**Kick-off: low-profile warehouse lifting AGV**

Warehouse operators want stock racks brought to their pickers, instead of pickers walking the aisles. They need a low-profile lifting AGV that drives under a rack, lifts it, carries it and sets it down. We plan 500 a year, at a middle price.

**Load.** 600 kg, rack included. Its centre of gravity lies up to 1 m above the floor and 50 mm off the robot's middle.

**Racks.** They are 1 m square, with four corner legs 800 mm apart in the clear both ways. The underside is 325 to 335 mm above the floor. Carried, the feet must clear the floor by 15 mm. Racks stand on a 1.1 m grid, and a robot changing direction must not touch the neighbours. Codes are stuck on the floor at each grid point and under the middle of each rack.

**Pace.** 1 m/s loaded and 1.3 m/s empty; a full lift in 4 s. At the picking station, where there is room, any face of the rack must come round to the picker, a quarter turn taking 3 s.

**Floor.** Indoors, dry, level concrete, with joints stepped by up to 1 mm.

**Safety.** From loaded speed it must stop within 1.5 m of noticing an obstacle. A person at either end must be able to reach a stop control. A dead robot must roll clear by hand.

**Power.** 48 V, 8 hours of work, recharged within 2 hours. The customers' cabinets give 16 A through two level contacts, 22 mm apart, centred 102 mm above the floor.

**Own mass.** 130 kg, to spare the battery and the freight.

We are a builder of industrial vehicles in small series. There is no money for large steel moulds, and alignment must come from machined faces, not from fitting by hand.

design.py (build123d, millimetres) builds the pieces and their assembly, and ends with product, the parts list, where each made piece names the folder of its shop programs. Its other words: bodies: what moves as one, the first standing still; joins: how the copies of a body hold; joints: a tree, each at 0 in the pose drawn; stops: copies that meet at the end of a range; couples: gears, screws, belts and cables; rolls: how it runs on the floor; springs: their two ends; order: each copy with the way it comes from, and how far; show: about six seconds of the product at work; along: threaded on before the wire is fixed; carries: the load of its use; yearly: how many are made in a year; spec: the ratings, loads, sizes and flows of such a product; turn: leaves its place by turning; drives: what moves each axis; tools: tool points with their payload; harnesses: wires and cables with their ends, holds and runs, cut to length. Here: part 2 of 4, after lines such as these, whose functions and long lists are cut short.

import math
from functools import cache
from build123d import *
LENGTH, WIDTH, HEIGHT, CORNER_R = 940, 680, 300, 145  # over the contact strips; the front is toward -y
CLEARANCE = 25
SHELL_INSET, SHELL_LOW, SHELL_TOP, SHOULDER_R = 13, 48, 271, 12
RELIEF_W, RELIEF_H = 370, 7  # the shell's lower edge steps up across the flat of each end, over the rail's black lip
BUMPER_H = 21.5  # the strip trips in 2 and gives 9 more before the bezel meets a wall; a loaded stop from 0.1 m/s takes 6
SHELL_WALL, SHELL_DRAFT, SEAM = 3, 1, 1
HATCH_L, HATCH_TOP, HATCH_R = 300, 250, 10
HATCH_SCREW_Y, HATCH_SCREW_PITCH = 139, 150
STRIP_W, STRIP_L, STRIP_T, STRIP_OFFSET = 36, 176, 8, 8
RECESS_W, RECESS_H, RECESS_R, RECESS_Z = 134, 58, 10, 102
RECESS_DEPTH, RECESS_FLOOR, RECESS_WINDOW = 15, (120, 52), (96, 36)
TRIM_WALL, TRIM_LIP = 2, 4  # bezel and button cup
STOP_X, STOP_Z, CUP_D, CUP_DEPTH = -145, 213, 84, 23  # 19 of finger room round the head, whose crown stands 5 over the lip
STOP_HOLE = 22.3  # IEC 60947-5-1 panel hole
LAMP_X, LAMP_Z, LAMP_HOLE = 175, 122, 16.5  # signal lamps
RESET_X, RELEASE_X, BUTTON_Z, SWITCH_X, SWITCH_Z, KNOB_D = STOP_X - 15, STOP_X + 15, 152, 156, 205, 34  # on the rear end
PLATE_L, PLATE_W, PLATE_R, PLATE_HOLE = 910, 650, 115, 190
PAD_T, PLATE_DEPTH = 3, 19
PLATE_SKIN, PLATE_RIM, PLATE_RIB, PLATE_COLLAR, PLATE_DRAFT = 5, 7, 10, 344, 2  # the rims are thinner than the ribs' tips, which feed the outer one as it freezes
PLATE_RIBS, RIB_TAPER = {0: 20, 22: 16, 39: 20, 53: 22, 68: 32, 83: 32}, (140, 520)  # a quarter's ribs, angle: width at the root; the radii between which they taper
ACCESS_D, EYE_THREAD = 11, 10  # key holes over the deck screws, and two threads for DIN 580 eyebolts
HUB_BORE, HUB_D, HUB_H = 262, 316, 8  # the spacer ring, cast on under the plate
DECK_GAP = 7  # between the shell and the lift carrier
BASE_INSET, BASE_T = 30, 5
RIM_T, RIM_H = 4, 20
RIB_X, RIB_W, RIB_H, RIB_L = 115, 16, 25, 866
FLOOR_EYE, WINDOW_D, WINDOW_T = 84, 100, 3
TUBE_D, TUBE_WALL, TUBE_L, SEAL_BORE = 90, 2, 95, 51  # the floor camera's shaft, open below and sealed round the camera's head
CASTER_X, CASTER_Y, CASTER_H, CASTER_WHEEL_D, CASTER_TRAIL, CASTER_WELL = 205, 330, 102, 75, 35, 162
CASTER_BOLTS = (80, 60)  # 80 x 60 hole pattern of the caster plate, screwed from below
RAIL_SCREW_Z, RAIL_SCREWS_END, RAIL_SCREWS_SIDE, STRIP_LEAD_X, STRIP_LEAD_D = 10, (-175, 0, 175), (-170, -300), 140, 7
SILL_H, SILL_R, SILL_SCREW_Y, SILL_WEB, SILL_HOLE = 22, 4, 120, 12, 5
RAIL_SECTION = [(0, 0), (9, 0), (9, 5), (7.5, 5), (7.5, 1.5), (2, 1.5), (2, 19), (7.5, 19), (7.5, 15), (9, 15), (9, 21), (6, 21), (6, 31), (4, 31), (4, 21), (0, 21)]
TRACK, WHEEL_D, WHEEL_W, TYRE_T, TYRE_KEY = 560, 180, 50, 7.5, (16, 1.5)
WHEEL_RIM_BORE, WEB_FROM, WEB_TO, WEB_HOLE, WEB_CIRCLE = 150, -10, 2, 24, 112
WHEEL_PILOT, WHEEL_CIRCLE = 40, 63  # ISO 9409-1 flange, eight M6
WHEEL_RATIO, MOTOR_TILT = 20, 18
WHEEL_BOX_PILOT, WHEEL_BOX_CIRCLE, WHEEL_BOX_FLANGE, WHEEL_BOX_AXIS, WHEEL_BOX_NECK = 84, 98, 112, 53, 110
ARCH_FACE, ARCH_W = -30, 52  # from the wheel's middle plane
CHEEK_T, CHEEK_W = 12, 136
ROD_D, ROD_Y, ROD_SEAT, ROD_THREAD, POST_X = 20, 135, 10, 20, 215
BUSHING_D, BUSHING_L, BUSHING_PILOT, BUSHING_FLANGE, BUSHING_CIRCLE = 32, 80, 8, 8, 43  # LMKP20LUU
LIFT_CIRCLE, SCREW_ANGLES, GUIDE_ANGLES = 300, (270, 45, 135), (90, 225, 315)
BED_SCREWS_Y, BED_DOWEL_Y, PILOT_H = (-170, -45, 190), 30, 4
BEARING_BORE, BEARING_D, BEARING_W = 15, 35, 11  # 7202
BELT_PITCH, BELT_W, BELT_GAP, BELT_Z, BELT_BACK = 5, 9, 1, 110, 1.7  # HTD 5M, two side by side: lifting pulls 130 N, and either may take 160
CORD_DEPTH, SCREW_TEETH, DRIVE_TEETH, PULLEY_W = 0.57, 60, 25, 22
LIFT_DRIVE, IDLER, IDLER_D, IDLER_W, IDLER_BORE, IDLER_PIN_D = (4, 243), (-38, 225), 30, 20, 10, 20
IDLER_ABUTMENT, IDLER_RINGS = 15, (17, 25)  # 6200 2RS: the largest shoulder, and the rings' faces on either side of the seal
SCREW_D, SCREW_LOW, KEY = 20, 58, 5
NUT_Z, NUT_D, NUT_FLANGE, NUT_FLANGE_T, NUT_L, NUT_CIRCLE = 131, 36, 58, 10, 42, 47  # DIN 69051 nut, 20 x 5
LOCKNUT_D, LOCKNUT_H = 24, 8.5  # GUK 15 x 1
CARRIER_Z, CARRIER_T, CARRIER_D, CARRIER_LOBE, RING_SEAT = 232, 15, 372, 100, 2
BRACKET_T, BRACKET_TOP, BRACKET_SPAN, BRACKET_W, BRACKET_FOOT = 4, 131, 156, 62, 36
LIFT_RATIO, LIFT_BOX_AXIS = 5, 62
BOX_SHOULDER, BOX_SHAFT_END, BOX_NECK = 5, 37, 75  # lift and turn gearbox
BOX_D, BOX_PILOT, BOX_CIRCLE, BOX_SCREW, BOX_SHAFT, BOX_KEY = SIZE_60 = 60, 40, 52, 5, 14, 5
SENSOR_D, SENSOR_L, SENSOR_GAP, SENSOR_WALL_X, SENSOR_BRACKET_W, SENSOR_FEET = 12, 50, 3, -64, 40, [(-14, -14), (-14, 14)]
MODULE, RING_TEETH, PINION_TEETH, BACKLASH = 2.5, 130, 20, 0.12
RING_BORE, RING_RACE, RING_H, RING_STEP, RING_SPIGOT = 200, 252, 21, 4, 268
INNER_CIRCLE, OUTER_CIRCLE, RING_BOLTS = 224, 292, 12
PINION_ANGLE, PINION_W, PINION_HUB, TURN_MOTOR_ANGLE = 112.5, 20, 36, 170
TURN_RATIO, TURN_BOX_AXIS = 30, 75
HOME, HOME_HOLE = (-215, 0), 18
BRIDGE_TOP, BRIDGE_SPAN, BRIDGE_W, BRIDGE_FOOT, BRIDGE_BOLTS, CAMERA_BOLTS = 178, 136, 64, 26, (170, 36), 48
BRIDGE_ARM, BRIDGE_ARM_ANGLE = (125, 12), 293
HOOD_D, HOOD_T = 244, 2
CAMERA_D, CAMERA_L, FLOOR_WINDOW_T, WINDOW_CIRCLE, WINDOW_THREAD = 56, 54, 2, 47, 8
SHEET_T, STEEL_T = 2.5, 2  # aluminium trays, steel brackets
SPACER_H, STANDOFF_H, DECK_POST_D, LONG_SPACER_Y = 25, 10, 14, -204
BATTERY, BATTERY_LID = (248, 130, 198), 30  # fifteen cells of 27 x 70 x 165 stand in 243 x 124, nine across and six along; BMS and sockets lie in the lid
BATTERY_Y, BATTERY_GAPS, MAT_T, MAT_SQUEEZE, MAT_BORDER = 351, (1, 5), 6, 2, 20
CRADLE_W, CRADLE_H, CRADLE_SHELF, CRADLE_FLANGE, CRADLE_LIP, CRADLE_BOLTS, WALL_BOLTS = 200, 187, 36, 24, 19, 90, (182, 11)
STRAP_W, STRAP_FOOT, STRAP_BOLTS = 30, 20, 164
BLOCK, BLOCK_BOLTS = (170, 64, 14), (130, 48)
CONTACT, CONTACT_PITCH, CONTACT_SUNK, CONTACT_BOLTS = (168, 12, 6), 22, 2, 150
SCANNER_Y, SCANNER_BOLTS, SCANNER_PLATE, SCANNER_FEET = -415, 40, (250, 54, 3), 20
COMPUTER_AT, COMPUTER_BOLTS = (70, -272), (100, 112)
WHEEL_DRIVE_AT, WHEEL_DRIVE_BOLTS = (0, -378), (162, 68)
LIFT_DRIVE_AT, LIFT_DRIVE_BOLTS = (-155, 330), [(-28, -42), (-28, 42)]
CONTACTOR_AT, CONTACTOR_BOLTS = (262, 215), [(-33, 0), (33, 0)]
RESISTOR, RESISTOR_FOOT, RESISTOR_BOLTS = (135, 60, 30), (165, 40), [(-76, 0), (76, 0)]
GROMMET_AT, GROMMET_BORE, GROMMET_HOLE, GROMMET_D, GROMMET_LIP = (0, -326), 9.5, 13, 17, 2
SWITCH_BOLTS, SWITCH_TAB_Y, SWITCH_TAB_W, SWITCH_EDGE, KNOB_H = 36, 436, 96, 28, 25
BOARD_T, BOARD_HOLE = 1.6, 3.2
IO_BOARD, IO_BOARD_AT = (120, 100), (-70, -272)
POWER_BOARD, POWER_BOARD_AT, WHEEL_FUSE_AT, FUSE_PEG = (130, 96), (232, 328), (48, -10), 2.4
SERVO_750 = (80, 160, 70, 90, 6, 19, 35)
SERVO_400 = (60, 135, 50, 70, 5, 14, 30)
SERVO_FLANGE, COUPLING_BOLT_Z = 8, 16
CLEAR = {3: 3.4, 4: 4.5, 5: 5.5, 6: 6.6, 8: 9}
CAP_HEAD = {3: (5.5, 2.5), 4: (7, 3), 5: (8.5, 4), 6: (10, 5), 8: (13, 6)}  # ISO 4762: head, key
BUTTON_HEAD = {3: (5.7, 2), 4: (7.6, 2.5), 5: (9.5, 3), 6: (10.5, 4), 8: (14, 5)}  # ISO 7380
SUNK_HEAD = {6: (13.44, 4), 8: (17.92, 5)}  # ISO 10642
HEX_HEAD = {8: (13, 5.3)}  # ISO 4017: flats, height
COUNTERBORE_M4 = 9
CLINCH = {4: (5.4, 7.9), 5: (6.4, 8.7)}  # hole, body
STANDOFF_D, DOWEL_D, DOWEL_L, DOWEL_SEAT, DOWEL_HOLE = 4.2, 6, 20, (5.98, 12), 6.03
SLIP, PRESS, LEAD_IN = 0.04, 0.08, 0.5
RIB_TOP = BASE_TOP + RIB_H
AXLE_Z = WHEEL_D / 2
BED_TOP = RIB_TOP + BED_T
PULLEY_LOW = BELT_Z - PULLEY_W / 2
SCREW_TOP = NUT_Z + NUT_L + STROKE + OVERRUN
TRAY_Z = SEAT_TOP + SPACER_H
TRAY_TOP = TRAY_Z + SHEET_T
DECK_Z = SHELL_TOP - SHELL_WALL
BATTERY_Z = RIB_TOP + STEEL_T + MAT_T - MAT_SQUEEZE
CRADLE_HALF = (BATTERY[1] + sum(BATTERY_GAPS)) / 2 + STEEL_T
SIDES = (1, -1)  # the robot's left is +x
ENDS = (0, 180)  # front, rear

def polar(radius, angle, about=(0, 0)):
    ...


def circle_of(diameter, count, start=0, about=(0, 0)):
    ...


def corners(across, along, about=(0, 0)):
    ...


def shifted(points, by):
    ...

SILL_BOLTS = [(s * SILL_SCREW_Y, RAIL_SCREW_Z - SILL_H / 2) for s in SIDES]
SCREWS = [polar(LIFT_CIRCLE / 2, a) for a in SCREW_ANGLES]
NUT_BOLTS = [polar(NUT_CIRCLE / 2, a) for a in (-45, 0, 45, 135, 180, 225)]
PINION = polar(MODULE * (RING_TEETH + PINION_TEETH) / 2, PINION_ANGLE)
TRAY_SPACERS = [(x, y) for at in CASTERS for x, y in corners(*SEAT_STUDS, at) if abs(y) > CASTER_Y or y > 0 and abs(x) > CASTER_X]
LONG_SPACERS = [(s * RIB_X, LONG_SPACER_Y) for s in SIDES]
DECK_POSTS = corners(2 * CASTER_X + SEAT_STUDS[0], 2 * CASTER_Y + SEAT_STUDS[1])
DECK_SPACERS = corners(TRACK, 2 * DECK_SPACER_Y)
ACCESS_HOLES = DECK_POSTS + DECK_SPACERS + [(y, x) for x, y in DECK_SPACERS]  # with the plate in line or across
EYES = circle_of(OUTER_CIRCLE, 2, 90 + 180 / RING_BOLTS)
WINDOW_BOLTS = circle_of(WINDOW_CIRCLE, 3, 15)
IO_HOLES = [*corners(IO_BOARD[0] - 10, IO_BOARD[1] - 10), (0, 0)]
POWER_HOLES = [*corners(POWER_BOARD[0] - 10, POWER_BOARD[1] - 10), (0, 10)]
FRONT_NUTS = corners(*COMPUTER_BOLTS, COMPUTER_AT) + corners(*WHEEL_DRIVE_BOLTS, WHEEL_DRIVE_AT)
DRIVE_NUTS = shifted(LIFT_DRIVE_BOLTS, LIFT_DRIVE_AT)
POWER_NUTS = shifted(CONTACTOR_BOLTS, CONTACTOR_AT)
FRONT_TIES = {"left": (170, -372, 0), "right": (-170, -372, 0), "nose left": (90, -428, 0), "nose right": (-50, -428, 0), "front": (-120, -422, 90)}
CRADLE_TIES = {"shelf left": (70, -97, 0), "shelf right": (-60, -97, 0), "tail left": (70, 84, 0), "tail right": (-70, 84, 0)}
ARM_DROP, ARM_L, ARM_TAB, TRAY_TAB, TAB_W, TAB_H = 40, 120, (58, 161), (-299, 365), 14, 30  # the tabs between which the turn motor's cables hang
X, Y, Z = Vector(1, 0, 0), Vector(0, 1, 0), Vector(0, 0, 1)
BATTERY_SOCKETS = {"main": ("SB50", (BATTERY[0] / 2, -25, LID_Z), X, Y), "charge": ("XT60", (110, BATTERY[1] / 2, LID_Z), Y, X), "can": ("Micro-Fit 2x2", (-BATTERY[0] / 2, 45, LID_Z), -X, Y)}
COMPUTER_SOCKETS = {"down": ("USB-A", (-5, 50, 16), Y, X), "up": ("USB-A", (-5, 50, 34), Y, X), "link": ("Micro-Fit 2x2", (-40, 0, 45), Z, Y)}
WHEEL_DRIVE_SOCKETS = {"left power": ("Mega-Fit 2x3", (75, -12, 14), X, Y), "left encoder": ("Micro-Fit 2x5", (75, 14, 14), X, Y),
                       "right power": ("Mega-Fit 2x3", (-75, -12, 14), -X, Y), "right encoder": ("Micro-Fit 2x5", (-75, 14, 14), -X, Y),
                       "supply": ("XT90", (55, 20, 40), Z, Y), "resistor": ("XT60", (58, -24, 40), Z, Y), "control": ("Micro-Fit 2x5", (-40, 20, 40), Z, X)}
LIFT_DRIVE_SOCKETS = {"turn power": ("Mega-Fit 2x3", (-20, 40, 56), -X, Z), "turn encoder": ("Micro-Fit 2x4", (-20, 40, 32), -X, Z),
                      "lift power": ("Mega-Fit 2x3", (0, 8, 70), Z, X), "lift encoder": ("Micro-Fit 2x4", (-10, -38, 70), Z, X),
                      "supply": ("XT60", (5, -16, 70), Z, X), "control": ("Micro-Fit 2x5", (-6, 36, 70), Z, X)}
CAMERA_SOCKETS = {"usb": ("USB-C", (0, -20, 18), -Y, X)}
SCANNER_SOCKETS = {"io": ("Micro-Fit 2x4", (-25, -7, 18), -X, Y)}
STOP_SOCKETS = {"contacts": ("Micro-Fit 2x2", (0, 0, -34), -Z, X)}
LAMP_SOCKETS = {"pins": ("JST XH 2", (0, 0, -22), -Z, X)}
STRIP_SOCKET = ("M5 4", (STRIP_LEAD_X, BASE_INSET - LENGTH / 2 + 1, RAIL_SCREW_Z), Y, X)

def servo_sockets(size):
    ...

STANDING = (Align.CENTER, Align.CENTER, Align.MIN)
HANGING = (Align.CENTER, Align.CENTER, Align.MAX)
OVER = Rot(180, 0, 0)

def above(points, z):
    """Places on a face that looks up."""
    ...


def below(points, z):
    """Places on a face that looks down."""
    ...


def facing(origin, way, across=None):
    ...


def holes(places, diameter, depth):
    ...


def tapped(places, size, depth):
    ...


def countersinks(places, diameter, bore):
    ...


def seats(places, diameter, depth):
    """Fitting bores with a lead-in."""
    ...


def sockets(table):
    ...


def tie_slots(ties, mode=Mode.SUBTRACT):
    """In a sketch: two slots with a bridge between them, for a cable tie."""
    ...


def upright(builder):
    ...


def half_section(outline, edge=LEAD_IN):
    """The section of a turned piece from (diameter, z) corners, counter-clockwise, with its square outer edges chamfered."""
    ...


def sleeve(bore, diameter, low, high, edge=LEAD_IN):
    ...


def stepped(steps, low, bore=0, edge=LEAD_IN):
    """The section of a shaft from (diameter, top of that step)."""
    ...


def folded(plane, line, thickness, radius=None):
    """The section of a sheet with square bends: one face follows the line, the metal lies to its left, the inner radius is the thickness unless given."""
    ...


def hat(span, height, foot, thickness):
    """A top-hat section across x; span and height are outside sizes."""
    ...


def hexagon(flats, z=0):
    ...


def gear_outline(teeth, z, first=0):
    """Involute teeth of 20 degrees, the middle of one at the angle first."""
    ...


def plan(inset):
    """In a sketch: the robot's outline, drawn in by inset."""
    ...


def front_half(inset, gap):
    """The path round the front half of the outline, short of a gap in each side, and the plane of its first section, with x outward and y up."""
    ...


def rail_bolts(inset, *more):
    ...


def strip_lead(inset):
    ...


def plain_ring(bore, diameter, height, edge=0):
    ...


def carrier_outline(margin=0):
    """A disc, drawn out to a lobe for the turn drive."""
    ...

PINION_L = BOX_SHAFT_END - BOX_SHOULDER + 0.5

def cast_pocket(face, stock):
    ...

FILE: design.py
@cache
def plate_casting(stock=0):
    """The load plate as cast, with stock on both faces: a skin on tapered radial ribs, which run together round the spacer ring, and a rim."""
    root, tip = RIB_TAPER
    with BuildSketch(Plane.XY.offset(-PLATE_DEPTH)) as pockets:
        RectangleRounded(PLATE_W - 2 * PLATE_RIM, PLATE_L - 2 * PLATE_RIM, PLATE_R - PLATE_RIM)
        smooth = [Vector(v) for v in pockets.vertices()]
        Circle(PLATE_COLLAR / 2, mode=Mode.SUBTRACT)
        for angle, wide in PLATE_RIBS.items():
            with Locations(*[Rot(0, 0, a) for a in {angle, -angle, 180 + angle, 180 - angle}]):
                Polygon((root, -wide / 2), (tip, -PLATE_RIB / 2), (tip, PLATE_RIB / 2), (root, wide / 2), align=None, mode=Mode.SUBTRACT)
        fillet(pockets.vertices().filter_by(lambda v: Vector(v) not in smooth), 5)
    with BuildSketch(Plane.XY.offset(-PLATE_DEPTH)) as gutter:
        Circle(HUB_BORE / 2 - 3)
        Circle(PLATE_HOLE / 2 + PLATE_RIM, mode=Mode.SUBTRACT)
    under, lean = -PLATE_DEPTH - stock, 2 * (HUB_H + stock) * math.tan(math.radians(PLATE_DRAFT))
    with BuildPart() as casting:
        with BuildSketch(Plane.XY.offset(stock)):
            RectangleRounded(PLATE_W, PLATE_L, PLATE_R)
            Circle(PLATE_HOLE / 2, mode=Mode.SUBTRACT)
        extrude(amount=under - stock)
        draft(upright(casting), Plane.XY, -PLATE_DRAFT)
        add([cast_pocket(face, stock) for face in pockets.sketch.faces() + gutter.sketch.faces()], mode=Mode.SUBTRACT)
        revolve(half_section([(HUB_BORE + lean, under - HUB_H), (HUB_D - lean, under - HUB_H), (HUB_D, -PLATE_DEPTH), (HUB_BORE, -PLATE_DEPTH)], 0))
    return casting.part


@cache
def make_load_plate():
    bolts = above(circle_of(OUTER_CIRCLE, RING_BOLTS), 0)
    with BuildPart() as plate:
        add(plate_casting())
        seats(below([(0, 0)], -PLATE_DEPTH - HUB_H), RING_SPIGOT + 0.1, PILOT_H)
        holes(bolts, CLEAR[8], PLATE_DEPTH + HUB_H)
        countersinks(bolts, SUNK_HEAD[8][0], CLEAR[8])
        tapped(below([HOME], -PLATE_DEPTH), 5, 10)
        holes(above(ACCESS_HOLES, 0), ACCESS_D, PLATE_SKIN)
        holes(above(EYES, 0), EYE_THREAD, PLATE_DEPTH + HUB_H)
    return plate.part


@cache
def make_pad():
    with BuildPart() as pad:
        with BuildSketch():
            RectangleRounded(PLATE_W - 2, PLATE_L - 2, PLATE_R - 1)
            Circle(PLATE_HOLE / 2 + 1, mode=Mode.SUBTRACT)
            with Locations(*circle_of(OUTER_CIRCLE, RING_BOLTS)):  # over the plate's screws
                Circle(9.5, mode=Mode.SUBTRACT)
            with Locations(*EYES):
                Circle(13, mode=Mode.SUBTRACT)
            with Locations(*ACCESS_HOLES):
                Circle(ACCESS_D / 2 + 0.5, mode=Mode.SUBTRACT)
        extrude(amount=PAD_T)
    return pad.part


@cache
def make_camera_bridge():
    high = BRIDGE_TOP - BED_TOP
    with BuildPart() as bridge:
        extrude(hat(BRIDGE_SPAN, high, BRIDGE_FOOT, SHEET_T), BRIDGE_W / 2, both=True)
        with BuildSketch(Plane.XY.offset(high)), PolarLocations(BRIDGE_ARM[0] / 2, 1, BRIDGE_ARM_ANGLE):  # the cameras' cables are tied to this arm
            SlotOverall(*BRIDGE_ARM)
        extrude(amount=-SHEET_T)
        holes(above(corners(CAMERA_BOLTS, CAMERA_BOLTS), high), CLEAR[4], SHEET_T)
        holes(above(corners(*BRIDGE_BOLTS), SHEET_T), CLEAR[5], SHEET_T)
    return bridge.part


@cache
def make_camera_hood():
    with BuildPart() as hood:
        revolve(sleeve(FLOOR_EYE, HOOD_D, 0, HOOD_T, 0))
        holes(above(circle_of(INNER_CIRCLE, 4, 45), HOOD_T), CLEAR[4], HOOD_T)
    return hood.part


@cache
def make_camera_window():
    with BuildPart() as window:
        Cylinder(WINDOW_D / 2, WINDOW_T, align=STANDING)
    return window.part


@cache
def make_floor_window():
    """It lies on the camera's face, where the lens barrel's rim parts the lens from the ring light: what it reflects moves 3.6 inward at most,
    and the lens lies 10 inside the lamps. It is wiped and unscrewed from below, through the tube."""
    with BuildPart() as window:
        Cylinder(CAMERA_D / 2, FLOOR_WINDOW_T, align=STANDING)
        holes(above(WINDOW_BOLTS, FLOOR_WINDOW_T), CLEAR[3], FLOOR_WINDOW_T)
    return window.part


@cache
def make_camera_tube():
    return plain_ring(TUBE_D - 2 * TUBE_WALL, TUBE_D, TUBE_L)


@cache
def make_tube_seal():
    """A foam ring that closes the tube round the camera's head."""
    return plain_ring(SEAL_BORE, TUBE_D, MAT_T)


# ================================================================ covers
@cache
def skin(wall=0, low=SHELL_LOW):
    """The body's outer shape; with wall, the room inside it."""
    with BuildPart() as body:
        with BuildSketch(Plane.XY.offset(low)):
            plan(SHELL_INSET + wall)
        extrude(amount=SHELL_TOP - wall - low)
        draft(upright(body), Plane.XY.offset(SHELL_LOW), SHELL_DRAFT)
        fillet(body.edges().group_by(Axis.Z)[-1], SHOULDER_R - wall)
    return body.part


def end_openings(rear):
    """The holes in an end wall, in x and z."""
    with BuildSketch() as openings:
        with Locations((0, RECESS_Z)):
            RectangleRounded(RECESS_W + 0.4, RECESS_H + 0.4, RECESS_R)
        with Locations((0, SHELL_LOW)):
            RectangleRounded(RELIEF_W, 2 * RELIEF_H, RELIEF_H - 1)
        with Locations((STOP_X, STOP_Z)):
            Circle(CUP_D / 2 + 0.2)
        with Locations((-LAMP_X, LAMP_Z), (LAMP_X, LAMP_Z)):
            Circle(LAMP_HOLE / 2)
        if rear:
            with Locations((RESET_X, BUTTON_Z), (RELEASE_X, BUTTON_Z)):
                Circle(LAMP_HOLE / 2)
            with Locations((SWITCH_X, SWITCH_Z)):
                Circle(KNOB_D / 2 + 2)
    return openings.sketch


def hatch_opening():
    """The notch in the side walls, in y and z."""
    with BuildSketch() as opening:
        RectangleRounded(HATCH_L, HATCH_TOP, HATCH_R, align=(Align.CENTER, Align.MIN))
    return opening.sketch


def shell_half(way):
    with BuildPart() as shell:
        add(skin())
        add(skin(SHELL_WALL, 0), mode=Mode.SUBTRACT)
        split(bisect_by=Plane((0, way * SEAM / 2, 0), z_dir=Y * way))
        extrude(Plane.XY.offset(SHELL_TOP) * carrier_outline(DECK_GAP), 2 * SHELL_WALL, both=True, mode=Mode.SUBTRACT)
        extrude(Plane.XZ * end_openings(way > 0), LENGTH / 2, dir=Y * way, mode=Mode.SUBTRACT)
        extrude(Plane.YZ * hatch_opening(), WIDTH / 2, both=True, mode=Mode.SUBTRACT)
        holes(above(DECK_POSTS + DECK_SPACERS, SHELL_TOP), CLEAR[5] + 0.5, SHELL_WALL)
        holes(above([HOME], SHELL_TOP), HOME_HOLE, SHELL_WALL)  # the home sensor looks through the seam
    return shell.part


@cache
def make_front_shell():
    return shell_half(-1)


@cache
def make_rear_shell():
    return shell_half(1)


@cache
def make_side_hatch():
    with BuildPart() as hatch:
        with BuildSketch() as outline:
            Rectangle(HATCH_L - 2 * SEAM, HATCH_TOP - SEAM - SHELL_LOW)
            fillet(outline.vertices().group_by(Axis.Y)[-1], HATCH_R - SEAM)
            fillet(outline.vertices().group_by(Axis.Y)[0], 2)
            with Locations(*corners(2 * HATCH_SCREW_Y, HATCH_SCREW_PITCH)):
                Circle(CLEAR[5] / 2, mode=Mode.SUBTRACT)
        extrude(amount=-SHELL_WALL)
    return hatch.part


@cache
def make_nut_strip():
    """Bonded behind the edge of the shell's notch, set by a jig from the outer face; the hatch lies on its free side."""
    with BuildPart() as strip:
        with BuildSketch(), Locations((STRIP_OFFSET, 0)):
            RectangleRounded(STRIP_W, STRIP_L, 3)
        extrude(amount=-STRIP_T)
        holes(above([(0, -HATCH_SCREW_PITCH / 2), (0, HATCH_SCREW_PITCH / 2)], 0), 5, STRIP_T)
    return strip.part


def funnel(wall):
    """The bezel's flared box; with wall, the room inside it."""
    with BuildPart() as box:
        for z, size in ((wall, (RECESS_W, RECESS_H)), (wall - RECESS_DEPTH, RECESS_FLOOR)):
            with BuildSketch(Plane.XY.offset(z)):
                RectangleRounded(size[0] - 1.5 * wall, size[1] - 1.8 * wall, RECESS_R - wall)
        loft(ruled=True)
        fillet(box.edges().group_by(Axis.Z)[0], 3 - wall)
    return box.part


@cache
def make_bezel():
    with BuildPart() as bezel:
        with BuildSketch():
            RectangleRounded(RECESS_W + 2 * TRIM_LIP, RECESS_H + 2 * TRIM_LIP, RECESS_R + TRIM_LIP)
        extrude(amount=TRIM_WALL)
        fillet(bezel.edges().group_by(Axis.Z)[-1], 1.2)
        add(funnel(0))
        add(funnel(TRIM_WALL), mode=Mode.SUBTRACT)
        with BuildSketch():
            RectangleRounded(*RECESS_WINDOW, 4)
        extrude(amount=-RECESS_DEPTH, mode=Mode.SUBTRACT)
    return bezel.part


@cache
def make_button_cup():
    lip, floor, wall = CUP_D + 2 * TRIM_LIP, CUP_D - 4, 2 * TRIM_WALL
    with BuildPart() as cup:
        revolve(half_section([(STOP_HOLE, -CUP_DEPTH), (floor, -CUP_DEPTH), (CUP_D, 0), (lip, 0), (lip, TRIM_WALL), (CUP_D - wall, TRIM_WALL),
                              (floor - wall, TRIM_WALL - CUP_DEPTH), (STOP_HOLE, TRIM_WALL - CUP_DEPTH)], 0))
        for diameter, radius in ((floor, 3), (floor - wall, 1), (CUP_D - wall, 2), (lip, 1.2)):
            fillet(cup.edges().filter_by(GeomType.CIRCLE).filter_by(lambda e: abs(2 * e.radius - diameter) < 0.01).sort_by(Axis.Z)[-1], radius)
    return cup.part


@cache
def make_bumper_rail():
    """An extrusion with a slot for the contact strip's foot, and a lip that backs the shell's lower edge, clear of the full sheet's thickness."""
    path, start = front_half(BASE_INSET - RIM_T, HATCH_L)
    with BuildPart() as rail:
        with BuildSketch(start):
            Polygon(*RAIL_SECTION, align=None)
        sweep(path=path)
        holes(rail_bolts(BASE_INSET - RIM_T - 2), CLEAR[4], 2)
        holes([strip_lead(BASE_INSET - RIM_T - 2)], STRIP_LEAD_D, 2)
    return rail.part


@cache
def make_side_sill():
    """It continues the black strip under a hatch; with both off, the wheel draws out sideways."""
    deep = BASE_INSET - RIM_T
    with BuildPart() as sill:
        Box(HATCH_L - 2 * SEAM, SILL_H, deep, align=STANDING)
        fillet(sill.edges().filter_by(Axis.X), SILL_R)
        holes(above(SILL_BOLTS, deep), SILL_HOLE, deep)
        holes(above(SILL_BOLTS, deep), COUNTERBORE_M4, deep - SILL_WEB)
    return sill.part


STUD_L, STUD_RELIEF = 10, (3.8, 2)


@cache
def make_deck_post():
    with BuildPart() as post:
        revolve(stepped([(5, 0), (DECK_POST_D, DECK_Z - TRAY_TOP)], -STUD_L))
        revolve(sleeve(STUD_RELIEF[0], 6, -STUD_RELIEF[1], 0, 0), mode=Mode.SUBTRACT)
        tapped([Pos(0, 0, DECK_Z - TRAY_TOP)], 5, 12)
    return post.part


# ================================================================ trays and holders
def tray_blank(outline, bolts, nuts, standoffs=(), ties=()):
    with BuildSketch() as blank:
        Polygon(*outline, align=None)
        fillet(blank.vertices(), 6)
        for points, diameter in ((bolts, CLEAR[5]), (nuts, CLINCH[4][0]), (standoffs, STANDOFF_D)):
            for point in points:
                with Locations(point):
                    Circle(diameter / 2, mode=Mode.SUBTRACT)
        tie_slots(ties)
    return blank.sketch


@cache
def make_front_tray():
    half = [(215, -440), (260, -400), (260, -330), (135, -290), (135, -195)]
    bolts = [p for p in TRAY_SPACERS if p[1] < 0] + LONG_SPACERS
    with BuildPart() as tray:
        extrude(tray_blank(half + [(-x, y) for x, y in half[::-1]], bolts, FRONT_NUTS, shifted(IO_HOLES, IO_BOARD_AT), FRONT_TIES.values()), SHEET_T)
        holes(above([GROMMET_AT], SHEET_T), GROMMET_HOLE, SHEET_T)
    return tray.part


@cache
def make_drive_tray():
    bolts = [(x, y) for x, y in TRAY_SPACERS if x < 0 < y]
    tab_x, tab_y = TRAY_TAB
    with BuildPart() as tray:
        extrude(tray_blank([(-250, 258), (-130, 258), (-130, 408), (-210, 408), (-245, 430), (tab_x - TAB_W / 2, tab_y + 18), (tab_x - TAB_W / 2, tab_y + 7), (-250, tab_y + 7)], bolts, DRIVE_NUTS), SHEET_T)
        extrude(folded(Plane.YZ.offset(tab_x), [(tab_y, -TAB_H), (tab_y, 0), (tab_y + 14, 0)], SHEET_T), TAB_W / 2, both=True)
    return tray.part


@cache
def make_cable_arm():
    """Its two ears lie under the turn servo's lower screws."""
    half, (tab_x, tab_y) = SERVO_400[0] / 2, ARM_TAB
    ear = SERVO_400[3] / math.sqrt(8)
    high = ARM_DROP + half - 2 * ear
    with BuildPart() as arm:
        extrude(folded(Plane.YZ, [(0, high), (0, 0), (20, 0)], STEEL_T), half, both=True)
        with Locations((0, 0, ARM_DROP - half - 0.5)):
            Box(2 * (2 * ear - half), 3 * STEEL_T, high, align=STANDING, mode=Mode.SUBTRACT)
        fillet(arm.edges().filter_by(Axis.Y).group_by(Axis.Z)[-1], 5)
        with BuildSketch():
            Polygon((-half, 20), (half, 20), (half, ARM_L - 10), (tab_x - 14, tab_y - TAB_W / 2), (tab_x - 14, tab_y + TAB_W / 2), (0, ARM_L), align=None)
        extrude(amount=STEEL_T)
        extrude(folded(Plane.XZ.offset(-tab_y), [(tab_x - 14, 0), (tab_x, 0), (tab_x, -TAB_H)], STEEL_T), TAB_W / 2, both=True)
        holes([facing((s * ear, 0, ARM_DROP - ear), -Y) for s in SIDES], CLEAR[5], STEEL_T)
    return arm.part


@cache
def make_power_tray():
    """Its upright tab carries the main switch."""
    bolts = [(x, y) for x, y in TRAY_SPACERS if x > 0 and y > 0]
    edge, switch = SWITCH_X - SWITCH_EDGE, facing((SWITCH_X, SWITCH_TAB_Y, SWITCH_Z - TRAY_Z), Y, X)
    with BuildPart() as tray:
        extrude(tray_blank([(edge, 255), (215, 182), (308, 182), (308, 378), (255, 415), (edge, 415)], bolts, POWER_NUTS, shifted(POWER_HOLES, POWER_BOARD_AT)), SHEET_T)
        extrude(folded(Plane.YZ.offset(edge), [(405, 0), (SWITCH_TAB_Y, 0), (SWITCH_TAB_Y, SWITCH_Z - TRAY_Z + SWITCH_EDGE)], SHEET_T), SWITCH_TAB_W, dir=X)
        holes([switch], KNOB_D + 1, SHEET_T)
        holes([switch * p for p in above(corners(SWITCH_BOLTS, SWITCH_BOLTS), 0)], CLEAR[4], SHEET_T)
    return tray.part


def block_bolts():
    """In the battery cradle's rear wall."""
    return [facing((x, CRADLE_HALF, z), Y) for x, z in corners(*BLOCK_BOLTS, (0, RECESS_Z - RIB_TOP))]


def wall_bolts(inward=0):
    """Through the rear wall's foot, into the cradle's lip."""
    return [facing((s * WALL_BOLTS[0] / 2, CRADLE_HALF - inward, WALL_BOLTS[1]), Y) for s in SIDES]


def cradle_wall_openings():
    with BuildSketch(Plane.XZ) as window, Locations((0, 128)):
        RectangleRounded(CRADLE_W - 50, 76, 12)
    extrude(window.sketch, CRADLE_HALF, both=True, mode=Mode.SUBTRACT)
    with BuildSketch(Plane.XY.offset(CRADLE_H)) as slots:
        tie_slots(CRADLE_TIES.values(), Mode.ADD)
    extrude(slots.sketch, -STEEL_T, mode=Mode.SUBTRACT)
    holes(above([(0, -STRAP_BOLTS / 2), (0, STRAP_BOLTS / 2)], CRADLE_H), CLINCH[5][0], STEEL_T)


@cache
def make_battery_cradle():
    """Floor and front wall; the shelf on top takes the strap and the cables that cross the robot."""
    half, side, top = CRADLE_HALF, BATTERY[0] / 2 + 1 + STEEL_T, CRADLE_H - STEEL_T
    with BuildPart() as cradle:
        extrude(folded(Plane.YZ, [(-half - CRADLE_SHELF, top), (-half, top), (-half, 0), (half - STEEL_T, 0), (half - STEEL_T, CRADLE_LIP)], STEEL_T), CRADLE_W / 2, both=True)
        extrude(folded(Plane.XZ, [(-side, CRADLE_LIP), (-side, 0), (side, 0), (side, CRADLE_LIP)], STEEL_T), half - 10, both=True)
        cradle_wall_openings()
        holes(above(corners(2 * RIB_X, CRADLE_BOLTS), STEEL_T), CLEAR[5], STEEL_T)
        holes(wall_bolts(STEEL_T), CLINCH[4][0], STEEL_T)
    return cradle.part


@cache
def make_cradle_wall():
    """It carries the charging block; with it unscrewed, the battery draws out rearward from under the load plate."""
    top = CRADLE_H - STEEL_T
    with BuildPart() as wall:
        extrude(folded(Plane.YZ, [(CRADLE_HALF, STEEL_T), (CRADLE_HALF, top), (CRADLE_HALF + CRADLE_FLANGE, top)], STEEL_T), CRADLE_W / 2, both=True)
        cradle_wall_openings()
        holes(block_bolts(), CLINCH[4][0], STEEL_T)
        holes(wall_bolts(), CLEAR[4], STEEL_T)
    return wall.part


@cache
def make_battery_mat():
    """A foam frame, squeezed by a third; it presses the battery up against the strap."""
    with BuildPart() as mat:
        with BuildSketch():
            RectangleRounded(2 * RIB_X - 14, BATTERY[1] - 4, 4)
            RectangleRounded(2 * RIB_X - 14 - 2 * MAT_BORDER, BATTERY[1] - 4 - 2 * MAT_BORDER, 4, mode=Mode.SUBTRACT)
        extrude(amount=MAT_T)
    return mat.part


@cache
def make_battery_strap():
    with BuildPart() as strap:
        extrude(hat(2 * CRADLE_HALF, BATTERY_Z + BATTERY[2] + STEEL_T - RIB_TOP - CRADLE_H, STRAP_FOOT, STEEL_T), STRAP_W / 2, both=True)
        holes(above([(-STRAP_BOLTS / 2, 0), (STRAP_BOLTS / 2, 0)], STEEL_T), CLEAR[5], STEEL_T)
    return strap.part


@cache
def make_charging_block():
    with BuildPart() as block:
        Box(*BLOCK, align=STANDING)
        with Locations((0, 0, BLOCK[2])), GridLocations(0, CONTACT_PITCH, 1, 2):
            Box(BLOCK[0], CONTACT[1] + 0.4, CONTACT_SUNK, align=HANGING, mode=Mode.SUBTRACT)
        holes(above(corners(*BLOCK_BOLTS), BLOCK[2]), CLEAR[4], BLOCK[2])
        holes(above(corners(*BLOCK_BOLTS), BLOCK[2]), COUNTERBORE_M4, CONTACT_SUNK)
        holes(above(corners(CONTACT_BOLTS, CONTACT_PITCH), BLOCK[2] - CONTACT_SUNK), 6, 9)  # for knurled M5 inserts, pressed in cold
    return block.part


@cache
def make_charging_contact():
    with BuildPart() as contact:
        Box(*CONTACT, align=STANDING)
        holes(above([(-CONTACT_BOLTS / 2, 0), (CONTACT_BOLTS / 2, 0)], CONTACT[2]), CLEAR[5], CONTACT[2])
    return contact.part


@cache
def make_scanner_plate():
    """Its slots let the scanner be aimed."""
    with BuildPart() as plate:
        with BuildSketch():
            RectangleRounded(*SCANNER_PLATE[:2], 5)
            with GridLocations(SCANNER_BOLTS, SCANNER_BOLTS, 2, 2):
                Circle(CLEAR[3] / 2, mode=Mode.SUBTRACT)
            with GridLocations(2 * RIB_X, SCANNER_FEET, 2, 2):
                SlotCenterToCenter(4, CLEAR[5], rotation=90, mode=Mode.SUBTRACT)
        extrude(amount=SCANNER_PLATE[2])
    return plate.part


def bare_board(size, bolts):
    with BuildPart() as board:
        Box(*size, BOARD_T, align=STANDING)
        holes(above(bolts, BOARD_T), BOARD_HOLE, BOARD_T)
    return board.part


@cache
def make_io_board():
    return bare_board(IO_BOARD, IO_HOLES)


@cache
def make_power_board():
    with BuildPart() as board:
        add(bare_board(POWER_BOARD, POWER_HOLES))
        holes(above([WHEEL_FUSE_AT], BOARD_T), FUSE_PEG, BOARD_T)
    return board.part


# ================================================================ standard parts
def socket_screw(size, length, head, key, key_depth):
    top = head[-1][1]
    with BuildPart() as screw:
        revolve(half_section([(0, -length), (size - 1, -length), (size, 0.5 - length), *head, (0, top)], 0))
        extrude(hexagon(key, top), -key_depth, mode=Mode.SUBTRACT)
    return screw.part

@cache
def make_screw(name):
    standard, sizes = name.split(" M")
    size, length = map(int, sizes.split("x"))
    if standard == "ISO4762":
        head, key = CAP_HEAD[size]
        return socket_screw(size, length, [(size, 0), (head, 0), (head, 0.9 * size), (head - 0.2 * size, size)], key, 0.55 * size)
    if standard == "ISO7380":
        head, key = BUTTON_HEAD[size]
        return socket_screw(size, length, [(size, 0), (head, 0), (head, 0.1 * size), (0.8 * head, 0.35 * size), (1.25 * key, 0.55 * size)], key, 0.33 * size)
    if standard == "ISO4017":
        flats, high = HEX_HEAD[size]
        with BuildPart() as screw:
            revolve(stepped([(size, 1)], -length))
            extrude(hexagon(flats), high)
        return screw.part
    if standard == "ISO4026":
        return socket_screw(size, length, [(size, 0)], size / 2, 0.5 * size)
    head, key = SUNK_HEAD[size]
    return socket_screw(size, length, [(size, (size - head) / 2), (head, 0)], key, 0.44 * size)


def hex_nut(size, flats, height, collar=0):
    with BuildPart() as nut:
        extrude(hexagon(flats), height)
        Cylinder(flats / 2 - 0.3, height + collar, align=STANDING)
        holes([OVER], size, height + collar)
    return nut.part


@cache
def make_camera_nut():
    return hex_nut(4, 7, 3.2, 1.8)


@cache
def make_jack_nut():
    return hex_nut(8, 13, 6.8)


THIN_NUT_H = 4


@cache
def make_sensor_nut():
    return hex_nut(SENSOR_D, 17, THIN_NUT_H)


@cache
def make_lamp_nut():
    return hex_nut(16, 19, THIN_NUT_H)


@cache
def make_stop_button_nut():
    return hex_nut(22, 27, THIN_NUT_H)


def turned(steps, low, bore=0, edge=LEAD_IN):
    with BuildPart() as piece:
        revolve(stepped(steps, low, bore, edge))
    return piece.part


@cache
def make_clinch_nut(size):
    return turned([(CLINCH[size][0], 0), (CLINCH[size][1], 2)], -0.9, size, 0)


@cache
def make_standoff():
    return plain_ring(3, STANDOFF_D, STANDOFF_H)


@cache
def make_insert():
    return turned([(6, 0)], -8, 5, 0)


@cache
def make_dowel():
    return turned([(DOWEL_D, DOWEL_L)], 0)


@cache
def make_spacer(length):
    with BuildPart() as spacer:
        extrude(hexagon(10), length)
        Cylinder(2.5, 8, align=HANGING)
        holes([Pos(0, 0, length)], 5, 12)
    return spacer.part


def key_bar(shaft, low, high, wide=KEY):
    """Adds the parallel key that comes fitted in a bought shaft."""
    with BuildSketch(Plane.YZ) as key, Locations((0, (low + high) / 2)):
        SlotOverall(high - low, wide - 0.02, rotation=90)
    extrude(key.sketch, (shaft + wide - 1) / 2)


def keyway(shaft, low, high):
    with Locations((0, 0, low)):
        Box(shaft / 2 + 2.3, KEY, high - low, align=(Align.MIN, Align.CENTER, Align.MIN), mode=Mode.SUBTRACT)


@cache
def make_bearing_inner():
    return plain_ring(BEARING_BORE, 22, BEARING_W, 0.3)


@cache
def make_bearing_outer():
    with BuildPart() as ring:
        revolve(sleeve(27, BEARING_D, 0, BEARING_W))
        revolve(sleeve(22.06, 28, 1.5, BEARING_W - 1.5, 0))  # balls and cage
    return ring.part


@cache
def make_locknut():
    with BuildPart() as nut:
        revolve(stepped([(LOCKNUT_D, -1), (20.5, 0)], -LOCKNUT_H, BEARING_BORE, 0))
        with PolarLocations(LOCKNUT_D / 2, 4):
            Box(3, 4, LOCKNUT_H, align=HANGING, mode=Mode.SUBTRACT)  # slots for the socket
    return nut.part


# ================================================================ bought units
CASTER_PLATE_T, CASTER_WEB, CASTER_TREAD, CASTER_CROWN, CASTER_AXLE = 8, 14, 24, 2, 12


@cache
def make_caster_plate():
    with BuildPart() as plate:
        with BuildSketch():
            RectangleRounded(CASTER_BOLTS[0] + 22, CASTER_BOLTS[1] + 22, 10)
        extrude(amount=-CASTER_PLATE_T)
        revolve(stepped([(44, -16), (36, -CASTER_PLATE_T)], -20, edge=0))
        holes(above(corners(*CASTER_BOLTS), 0), CLEAR[8], CASTER_PLATE_T)
    return plate.part


@cache
def make_caster_fork():
    axle = CASTER_WHEEL_D / 2 - CASTER_H
    with BuildPart() as fork:
        revolve(stepped([(72, -CASTER_PLATE_T - 0.05)], -24, edge=2))
        with BuildSketch(Plane.YZ):
            Polygon((-26, -22), (CASTER_TRAIL - 12, axle - 8), (CASTER_TRAIL + 14, axle), (32, -22), align=None)
            with Locations((CASTER_TRAIL, axle)):
                Circle(15)
        extrude(amount=CASTER_WEB / 2, both=True)
        revolve(stepped([(44.1, -15.95), (36.1, 0)], -20.05, edge=0), mode=Mode.SUBTRACT)
        holes([facing((CASTER_WEB / 2, CASTER_TRAIL, axle), X)], CASTER_AXLE + 0.1, CASTER_WEB)
    return fork.part


@cache
def make_caster_wheels():
    inner, shoulder = CASTER_WEB / 2 + 0.2, CASTER_WHEEL_D / 2 - CASTER_CROWN
    with BuildPart() as wheels:
        with BuildSketch(Plane.XZ):
            with BuildLine():
                tread = ThreePointArc((shoulder, inner), (CASTER_WHEEL_D / 2, inner + CASTER_TREAD / 2), (shoulder, inner + CASTER_TREAD))
                Polyline(tread @ 1, (0, inner + CASTER_TREAD), (0, 0), (CASTER_AXLE / 2, 0), (CASTER_AXLE / 2, inner), tread @ 0)
            make_face()
        revolve()
        mirror(about=Plane.XY)
        for low in (inner + CASTER_TREAD - 4, -inner - CASTER_TREAD):
            revolve(sleeve(26, 54, low, low + 4, 0), mode=Mode.SUBTRACT)
    return wheels.part


def rotor_steps(size, play=0):
    """Encoder disc, brake disc, rear journal, magnet drum and front journal."""
    side, length, shaft = size[0], size[1], size[5]
    steps = [(0.5 * side, 9 - length + play), (10, 32 - length - play), (0.65 * side, 37 - length + play), (shaft, 60 - length - play), (0.5 * side, play - 22), (shaft, size[6])]
    return [(d + play, z) for d, z in steps], 6 - length - play


@cache
def make_servo_case(size):
    side, length, pilot, bolts, screw = size[:5]
    with BuildPart() as case:
        with BuildSketch():
            RectangleRounded(side, side, 6)
        extrude(amount=-SERVO_FLANGE)
        for across, end in ((side, length - 28), (side - 8, length)):
            with BuildSketch():
                Rectangle(across, across)
                with GridLocations(side, side, 2, 2):
                    flute = side - bolts / math.sqrt(2) + 2.4 * screw
                    RectangleRounded(flute, flute, screw, mode=Mode.SUBTRACT)
            extrude(amount=-end)
        revolve(stepped([(pilot - SLIP, 3)], -2))
        holes(above(circle_of(bolts, 4, 45), 0), CLEAR[screw], SERVO_FLANGE)
        revolve(stepped(*rotor_steps(size, 0.1), edge=0), mode=Mode.SUBTRACT)
        sockets(servo_sockets(size))
    return case.part


@cache
def make_servo_rotor(size):
    with BuildPart() as rotor:
        revolve(stepped(*rotor_steps(size)))
        key_bar(size[5], 8, size[6] - 3)
    return rotor.part


def coupling_bolt(size, out):
    """Where the set screw locks the gearbox's coupling on the servo's shaft, opposite the key."""
    return facing((-size[5] / 2 - out, 0, COUPLING_BOLT_Z), -X)


def gearbox_neck(size, neck, axis, output):
    """Adds the motor adapter along +x, and the room for the input bevel."""
    side, _, pilot, bolts, screw, shaft, _ = size
    face = Plane((neck, 0, -axis), x_dir=Z, z_dir=X)
    with BuildSketch(face) as adapter:
        RectangleRounded(side, side, 6)
    extrude(adapter.sketch, -side / 2 + 6)
    with Locations(face.location):
        Cylinder(side / 2 - 4, neck, align=HANGING)
    seats([face.location], pilot, 4)
    holes([face.location], shaft + 14.1, neck - output / 2 + 6)
    holes([face.location * p for p in above(circle_of(bolts, 4, 45), 0)], screw, 15)
    holes(below([(neck - COUPLING_BOLT_Z, 0)], -axis - side / 2), 9, side / 2)


def gearbox_input(size, neck, output):
    """Coupling and bevel pinion, in the servo's coordinates; the teeth aren't drawn."""
    shaft, reach, end = size[5], size[6], neck - output / 2 - 0.3
    with BuildPart() as pinion:
        revolve(half_section([(shaft, 5), (shaft + 14, 5), (shaft + 14, end - 6), (shaft + 2, end), (0, end), (0, reach + 1), (shaft, reach + 1)]))
        keyway(shaft, 5, reach + 1)
        holes([coupling_bolt(size, 7)], 5, 9)
    return pinion.part


WHEEL_FLANGE_Z = WEB_FROM - ARCH_FACE + CHEEK_T
WHEEL_BOX_CORE, BOX_CORE = 50, 30


@cache
def make_wheel_gearbox():
    with BuildPart() as box:
        revolve(stepped([(90, -14), (WHEEL_BOX_FLANGE, 0), (WHEEL_BOX_PILOT - SLIP, 10)], -WHEEL_BOX_AXIS - 40, edge=1))
        gearbox_neck(SERVO_750, WHEEL_BOX_NECK, WHEEL_BOX_AXIS, WHEEL_BOX_CORE)
        revolve(stepped([(WHEEL_BOX_CORE + 0.1, -26.1), (70.1, 0.1), (WHEEL_BOX_CORE + 0.1, 10)], -80.1, edge=0), mode=Mode.SUBTRACT)
        holes(above(circle_of(WHEEL_BOX_CIRCLE, 8, 22.5), 0), 6, 14)
    return box.part


@cache
def make_wheel_gearbox_input():
    return gearbox_input(SERVO_750, WHEEL_BOX_NECK, WHEEL_BOX_CORE)


@cache
def make_wheel_gearbox_output():
    with BuildPart() as output:
        revolve(stepped([(WHEEL_BOX_CORE, -26), (70, 0), (WHEEL_BOX_CORE, 11), (78, WHEEL_FLANGE_Z), (WHEEL_PILOT - SLIP, WHEEL_FLANGE_Z + 8)], -80))
        holes(above(circle_of(WHEEL_CIRCLE, 8), WHEEL_FLANGE_Z), 6, 16)
    return output.part


@cache
def make_small_gearbox(axis, size):
    body, pilot, bolts, screw, shaft, _ = size
    with BuildPart() as box:
        revolve(stepped([(body, 0), (pilot - SLIP, 3)], 28 - axis))
        with BuildSketch(Plane.XY.offset(-axis)):
            RectangleRounded(62, 62, 8)
        extrude(amount=30, both=True)
        gearbox_neck(SERVO_400, BOX_NECK, axis, BOX_CORE)
        revolve(stepped([(BOX_CORE + 0.1, -7.9), (shaft + 3.1, 3)], -axis - 20.1, edge=0), mode=Mode.SUBTRACT)
        holes(above(circle_of(bolts, 4, 45), 0), screw, 14)
    return box.part


@cache
def make_small_gearbox_input():
    return gearbox_input(SERVO_400, BOX_NECK, BOX_CORE)


@cache
def make_small_gearbox_output(axis, size):
    shaft, key = size[4:]
    with BuildPart() as output:
        revolve(stepped([(BOX_CORE, -8), (shaft + 3, BOX_SHOULDER), (shaft - 0.02, BOX_SHAFT_END)], -axis - 20, edge=0.3))
        key_bar(shaft, BOX_SHOULDER + 3, BOX_SHAFT_END - 3, key)
        holes([Pos(0, 0, BOX_SHAFT_END)], 5, 12)
    return output.part


@cache
def make_ball_bushing():
    with BuildPart() as bushing:
        with BuildSketch():
            RectangleRounded(42, 42, 6)
            Circle(ROD_D / 2 + 1, mode=Mode.SUBTRACT)
        extrude(amount=-BUSHING_FLANGE)
        revolve(sleeve(ROD_D + 0.06, BUSHING_D - SLIP / 2, BUSHING_PILOT - BUSHING_L, BUSHING_PILOT))
        holes(above(circle_of(BUSHING_CIRCLE, 4, 45), 0), CLEAR[5], BUSHING_FLANGE)
    return bushing.part


@cache
def make_ball_screw():
    with BuildPart() as screw:
        revolve(stepped([(BEARING_BORE, PULLEY_LOW + PULLEY_W - SCREW_LOW), (SCREW_D, SCREW_TOP - SCREW_LOW)], 0))  # the ball track isn't drawn
        key_bar(BEARING_BORE, PULLEY_LOW + 2 - SCREW_LOW, PULLEY_LOW + PULLEY_W - 2 - SCREW_LOW)
        holes([Pos(0, 0, SCREW_TOP - SCREW_LOW)], 8, 14)
    return screw.part


@cache
def make_ball_nut():
    with BuildPart() as nut:
        revolve(stepped([(NUT_FLANGE, NUT_FLANGE_T), (NUT_D - SLIP, NUT_L)], 0, SCREW_D + 0.1))
        Box(NUT_FLANGE + 2, 44, NUT_L, align=STANDING, mode=Mode.INTERSECT)
        holes(below(NUT_BOLTS, 0), CLEAR[6], NUT_FLANGE_T)
    return nut.part


def pulley_radius(teeth):
    return teeth * BELT_PITCH / (2 * math.pi) - CORD_DEPTH


def timing_pulley(teeth, bore, hub_length):
    tips, half = pulley_radius(teeth), PULLEY_W / 2
    with BuildPart() as pulley:
        with BuildSketch():
            Circle(tips)
            with PolarLocations(tips, teeth):
                SlotOverall(4.3, 3.2, mode=Mode.SUBTRACT)
        extrude(amount=half - 1, both=True)
        with Locations((0, 0, half - 0.5), (0, 0, 0.5 - half)):
            Cylinder(tips + 3, 1)
        Cylinder(11, hub_length)
        seats([Pos(0, 0, hub_length / 2), Pos(0, 0, -hub_length / 2) * OVER], bore, hub_length / 2)
        keyway(bore, -hub_length / 2, hub_length / 2)
    return pulley.part


@cache
def make_screw_pulley():
    return timing_pulley(SCREW_TEETH, BEARING_BORE + 0.02, PULLEY_W)


@cache
def make_drive_pulley():
    return timing_pulley(DRIVE_TEETH, BOX_SHAFT, PINION_L)


def belt_line(offset):
    """Counter-clockwise round the pulleys, offset from their tips; the idler presses on the belt's back."""
    big = pulley_radius(SCREW_TEETH) + offset
    wheels = [(SCREWS[0], big), (SCREWS[1], big), (LIFT_DRIVE, pulley_radius(DRIVE_TEETH) + offset), (IDLER, offset - BELT_BACK - IDLER_D / 2), (SCREWS[2], big)]
    spans = []
    for (a, ra), (b, rb) in zip(wheels, wheels[1:] + wheels[:1]):
        spans.append(math.degrees(math.atan2(b[1] - a[1], b[0] - a[0]) - math.acos((ra - rb) / math.dist(a, b))))
    edges = []
    for k, (centre, radius) in enumerate(wheels):
        on, off, (after, after_radius) = spans[k - 1], spans[k], wheels[(k + 1) % len(wheels)]
        middle = on + ((off - on) % 360 - 360 * (radius < 0)) / 2
        edges += [Edge.make_three_point_arc(*(polar(radius, a, centre) for a in (on, middle, off))), Edge.make_line(polar(radius, off, centre), polar(after_radius, off, after))]
    return Wire(edges)


@cache
def make_belt():
    with BuildPart() as belt:
        extrude(Face(belt_line(BELT_BACK), [belt_line(0)]), BELT_W / 2, both=True)  # without its teeth
    return belt.part


@cache
def make_idler_inner():
    return turned([(IDLER_RINGS[0], IDLER_W / 2)], -IDLER_W / 2, IDLER_BORE, 0.3)


@cache
def make_idler_roller():
    inner, outer = IDLER_RINGS
    with BuildPart() as roller:
        revolve(sleeve(outer, IDLER_D, -IDLER_W / 2, IDLER_W / 2, 0.3))
        revolve(sleeve(inner + 0.06, outer + 1, 0.5 - IDLER_W / 2, IDLER_W / 2 - 0.5, 0))  # seals, balls and cages
    return roller.part


def ball_track(play=0):
    return half_section([(RING_RACE - 2, 9 - play), (RING_RACE + 8 + play, 9 - play), (RING_RACE + 8 + play, 16 + play), (RING_RACE - 2, 16 + play)], 2)  # the balls as one band


@cache
def make_slewing_inner():
    with BuildPart() as ring:
        revolve(sleeve(RING_BORE, RING_RACE, 0, RING_H))
        revolve(ball_track())
        bolts = above(circle_of(INNER_CIRCLE, RING_BOLTS), RING_H)
        holes(bolts, CLEAR[8], RING_H)
        holes(bolts, 14, 8.5)
        holes(above(circle_of(INNER_CIRCLE, 4, 45), RING_H), 4, 10)
    return ring.part


@cache
def make_slewing_gear():
    top = RING_STEP + RING_H
    with BuildPart() as ring:
        extrude(gear_outline(RING_TEETH, RING_STEP, PINION_ANGLE + 180 / RING_TEETH), RING_H, dir=Z)
        revolve(stepped([(RING_SPIGOT, top + 3)], top - 2))
        holes([Pos(0, 0, top + 3)], RING_RACE + 1, top + 3)
        revolve(ball_track(0.06), mode=Mode.SUBTRACT)
        holes(above(circle_of(OUTER_CIRCLE, RING_BOLTS), top), 8, RING_H)
    return ring.part


CAMERA_FLANGE = 4


@cache
def make_camera():
    with BuildPart() as camera:
        with BuildSketch():
            RectangleRounded(CAMERA_BOLTS + 12, CAMERA_BOLTS + 12, 6)
        extrude(amount=CAMERA_FLANGE)
        with BuildSketch():
            RectangleRounded(40, 40, 10)
        extrude(amount=40)
        revolve(stepped([(CAMERA_D, CAMERA_L)], 40, edge=1))
        revolve(sleeve(22, 32, CAMERA_L - 8, CAMERA_L, 0), mode=Mode.SUBTRACT)  # the light trap round the lens barrel
        countersinks([Pos(0, 0, CAMERA_L)], 18, 10)
        holes(above(circle_of(44, 12), CAMERA_L), 6, 1.5)  # the ring light
        holes(above(WINDOW_BOLTS, CAMERA_L), 3, WINDOW_THREAD)
        holes(below(corners(CAMERA_BOLTS, CAMERA_BOLTS), 0), CLEAR[4], CAMERA_FLANGE)
        sockets(CAMERA_SOCKETS)
    return camera.part


@cache
def make_sensor():
    return turned([(SENSOR_D, 0)], -SENSOR_L)


@cache
def make_scanner():
    with BuildPart() as scanner:
        with BuildSketch():
            RectangleRounded(50, 50, 4)
        extrude(amount=30)
        revolve(half_section([(0, 30), (48, 30), (48, 35), (42, 36), (47, 60), (47, 67), (42, 70), (0, 70)], 0))
        holes(below(corners(SCANNER_BOLTS, SCANNER_BOLTS), 0), 3, 7)
        sockets(SCANNER_SOCKETS)
    return scanner.part


@cache
def make_battery():
    with BuildPart() as battery:
        Box(*BATTERY, align=STANDING)
        fillet(battery.edges(), 3)
        with Locations((-80, 0, BATTERY[2]), (80, 0, BATTERY[2])):
            Box(24, 80, 12, align=HANGING, mode=Mode.SUBTRACT)  # grips
        sockets(BATTERY_SOCKETS)
    return battery.part


FOOT_T = 3


def cased_unit(size, foot, bolts, table, fins, foot_x=0):
    """A finned case on a mounting plate."""
    with BuildPart() as unit:
        Box(*size, align=STANDING)
        fillet(unit.edges().filter_by(Axis.Z), 3)
        with Locations((foot_x, 0)):
            Box(*foot, FOOT_T, align=STANDING)
        holes(below(bolts, 0), CLEAR[4], FOOT_T)
        place, count, length = fins
        with Locations(place), GridLocations(7, 0, count, 1):
            Box(4, length, 5, align=HANGING, mode=Mode.SUBTRACT)
        sockets(table)
    return unit.part


ANTENNAS = [(50, -35), (50, 35)]


@cache
def make_computer():
    with BuildPart() as computer:
        add(cased_unit((120, 100, 45), (120, 122), corners(*COMPUTER_BOLTS), COMPUTER_SOCKETS, (Pos(5, 0, 45), 9, 100)))
        with Locations(*above(ANTENNAS, 45)):
            Cylinder(6.35 / 2, 7, align=STANDING)  # SMA
    return computer.part


@cache
def make_antenna():
    with BuildPart() as antenna:
        revolve(half_section([(6.35, 0), (10, 0), (10, 18), (7, 60), (0, 60), (0, 8), (6.35, 8)], 0))
    return antenna.part


@cache
def make_wheel_drive():
    return cased_unit((150, 80, 40), (172, 80), corners(*WHEEL_DRIVE_BOLTS), WHEEL_DRIVE_SOCKETS, (Pos(7, 0, 40), 10, 80))


@cache
def make_lift_drive():
    return cased_unit((40, 108, 70), (56, 108), LIFT_DRIVE_BOLTS, LIFT_DRIVE_SOCKETS, (facing((-20, -12, 38), -X, Y), 9, 52), -8)


@cache
def make_brake_resistor():
    with BuildPart() as resistor:
        Box(*RESISTOR, align=STANDING)
        Box(*RESISTOR_FOOT, FOOT_T, align=STANDING)
        holes(below(RESISTOR_BOLTS, 0), CLEAR[5], FOOT_T)
        with Locations((0, 0, RESISTOR[2])), GridLocations(0, 6, 1, 9):
            Box(RESISTOR[0], 3, 1.5, align=HANGING, mode=Mode.SUBTRACT)
    return resistor.part


@cache
def make_grommet():
    return turned([(GROMMET_D, 0), (GROMMET_HOLE, SHEET_T), (GROMMET_D, SHEET_T + GROMMET_LIP)], -GROMMET_LIP, GROMMET_BORE)


CONTACTOR_H, POLE_X, POLE_H, SWITCH_DEPTH = 52, 13, 4, 30


def poles(face):
    """Adds two terminal pillars, tapped M5."""
    places = [face * Pos(x, 0, POLE_H) for x in (-POLE_X, POLE_X)]
    with Locations(*places):
        Cylinder(6, POLE_H, align=HANGING)
    holes(places, 5, 10)


@cache
def make_contactor():
    with BuildPart() as contactor:
        revolve(stepped([(48, CONTACTOR_H)], 0, edge=2))
        with BuildSketch():
            SlotOverall(80, 22)
        extrude(amount=FOOT_T)
        holes(below(CONTACTOR_BOLTS, 0), CLEAR[4], FOOT_T)
        poles(Pos(0, 0, CONTACTOR_H))
        with Locations((0, 0, CONTACTOR_H)):
            Box(2, 36, 12, align=STANDING)
    return contactor.part


@cache
def make_main_switch():
    with BuildPart() as switch:
        with BuildSketch():
            RectangleRounded(48, 48, 5)
        extrude(amount=-SWITCH_DEPTH)
        revolve(stepped([(KNOB_D, KNOB_H)], -2, edge=1))
        with Locations((0, 0, KNOB_H)), GridLocations(KNOB_D, 0, 2, 1):
            Box(KNOB_D - 9, KNOB_D, 12, align=HANGING, mode=Mode.SUBTRACT)
        holes(above(corners(SWITCH_BOLTS, SWITCH_BOLTS), 0), 4, 10)
        poles(Pos(0, 0, -SWITCH_DEPTH) * OVER)
    return switch.part


@cache
def make_stop_button():
    with BuildPart() as button:
        revolve(stepped([(20, -14), (22, 0), (30, 8), (16, 16)], -34))
        sockets(STOP_SOCKETS)
    return button.part


@cache
def make_stop_button_head():
    with BuildPart() as head:
        revolve(half_section([(16, 12), (24, 12), (40, 17), (40, 23), (34, 26), (18, 28), (0, 28), (0, 16), (16, 16)], 0))
    return head.part


@cache
def make_lamp():
    """The reset and release buttons have the same outside."""
    with BuildPart() as lamp:
        revolve(half_section([(0, -22), (14, -22), (14, -14), (16, -14), (16, 0), (18, 0), (18, 1), (13, 2), (0, 2)], 0))
        sockets(LAMP_SOCKETS)
    return lamp.part


@cache
def make_contact_strip():
    path, start = front_half(BASE_INSET - RIM_T, HATCH_L)
    nose = BASE_INSET - RIM_T
    with BuildPart() as strip:
        with BuildSketch(start) as section:
            Polygon((4.6, 2), (7.5, 2), (7.5, 5), (9, 5), (9, 0), (nose, 0), (nose, BUMPER_H), (9, BUMPER_H), (9, 15), (7.5, 15), (7.5, 18), (4.6, 18), align=None)
            fillet(section.vertices().group_by(Axis.X)[-1], 5)
            with Locations((nose - 8.5, BUMPER_H / 2)):
                RectangleRounded(13, BUMPER_H - 4, 3, mode=Mode.SUBTRACT)
        sweep(path=path)
        with Locations(facing(*STRIP_SOCKET[1:])):
            Cylinder(STRIP_LEAD_D / 2 - 0.3, RIM_T + 6.5, align=HANGING)  # its socket reaches through rail and rim
    return strip.part


# ================================================================ where the copies stand
def within(frames, places):
    return [frame * place for frame in frames for place in places]


def servo_place(neck, axis, socket_way):
    return facing((neck, 0, -axis), -X, socket_way)


def servo_bolts(size):
    return below(circle_of(size[3], 4, 45), -SERVO_FLANGE)


def radial(angles, z):
    return [Rot(0, 0, a) * Pos(LIFT_CIRCLE / 2, 0, z) for a in angles]


HALVES = [Rot(0, 0, turn) * Pos(0, 0, CLEARANCE) for turn in ENDS]
ARCHES = [Rot(0, 0, turn) * Pos(TRACK / 2, 0, AXLE_Z) for turn in ENDS]
WHEELS = [facing((s * TRACK / 2, 0, AXLE_Z), X * s, Z) for s in SIDES]
CHEEK_X = TRACK / 2 + ARCH_FACE - CHEEK_T
WHEEL_BOXES = [facing((s * CHEEK_X, 0, AXLE_Z), X * s, (0, *polar(1, 180 - MOTOR_TILT))) for s in SIDES]
WHEEL_SERVOS = within(WHEEL_BOXES, [servo_place(WHEEL_BOX_NECK, WHEEL_BOX_AXIS, Z)])
LIFT_BOX = Pos(*LIFT_DRIVE, BRACKET_TOP) * OVER
LIFT_SERVO = LIFT_BOX * servo_place(BOX_NECK, LIFT_BOX_AXIS, -Z)
TURN_BOX = Pos(*PINION, CARRIER_Z) * Rot(0, 0, TURN_MOTOR_ANGLE)
TURN_SHAFT = Pos(*PINION, CARRIER_Z) * Rot(0, 0, PINION_ANGLE + 180)
TURN_SERVO = TURN_BOX * servo_place(BOX_NECK, TURN_BOX_AXIS, -Y)
CABLE_ARM = TURN_SERVO * facing((0, -ARM_DROP, -SERVO_FLANGE), Y, X)
LIFT_ROTOR, TURN_ROTOR = LIFT_BOX * servo_place(BOX_NECK, LIFT_BOX_AXIS, Z), TURN_BOX * servo_place(BOX_NECK, TURN_BOX_AXIS, Z)
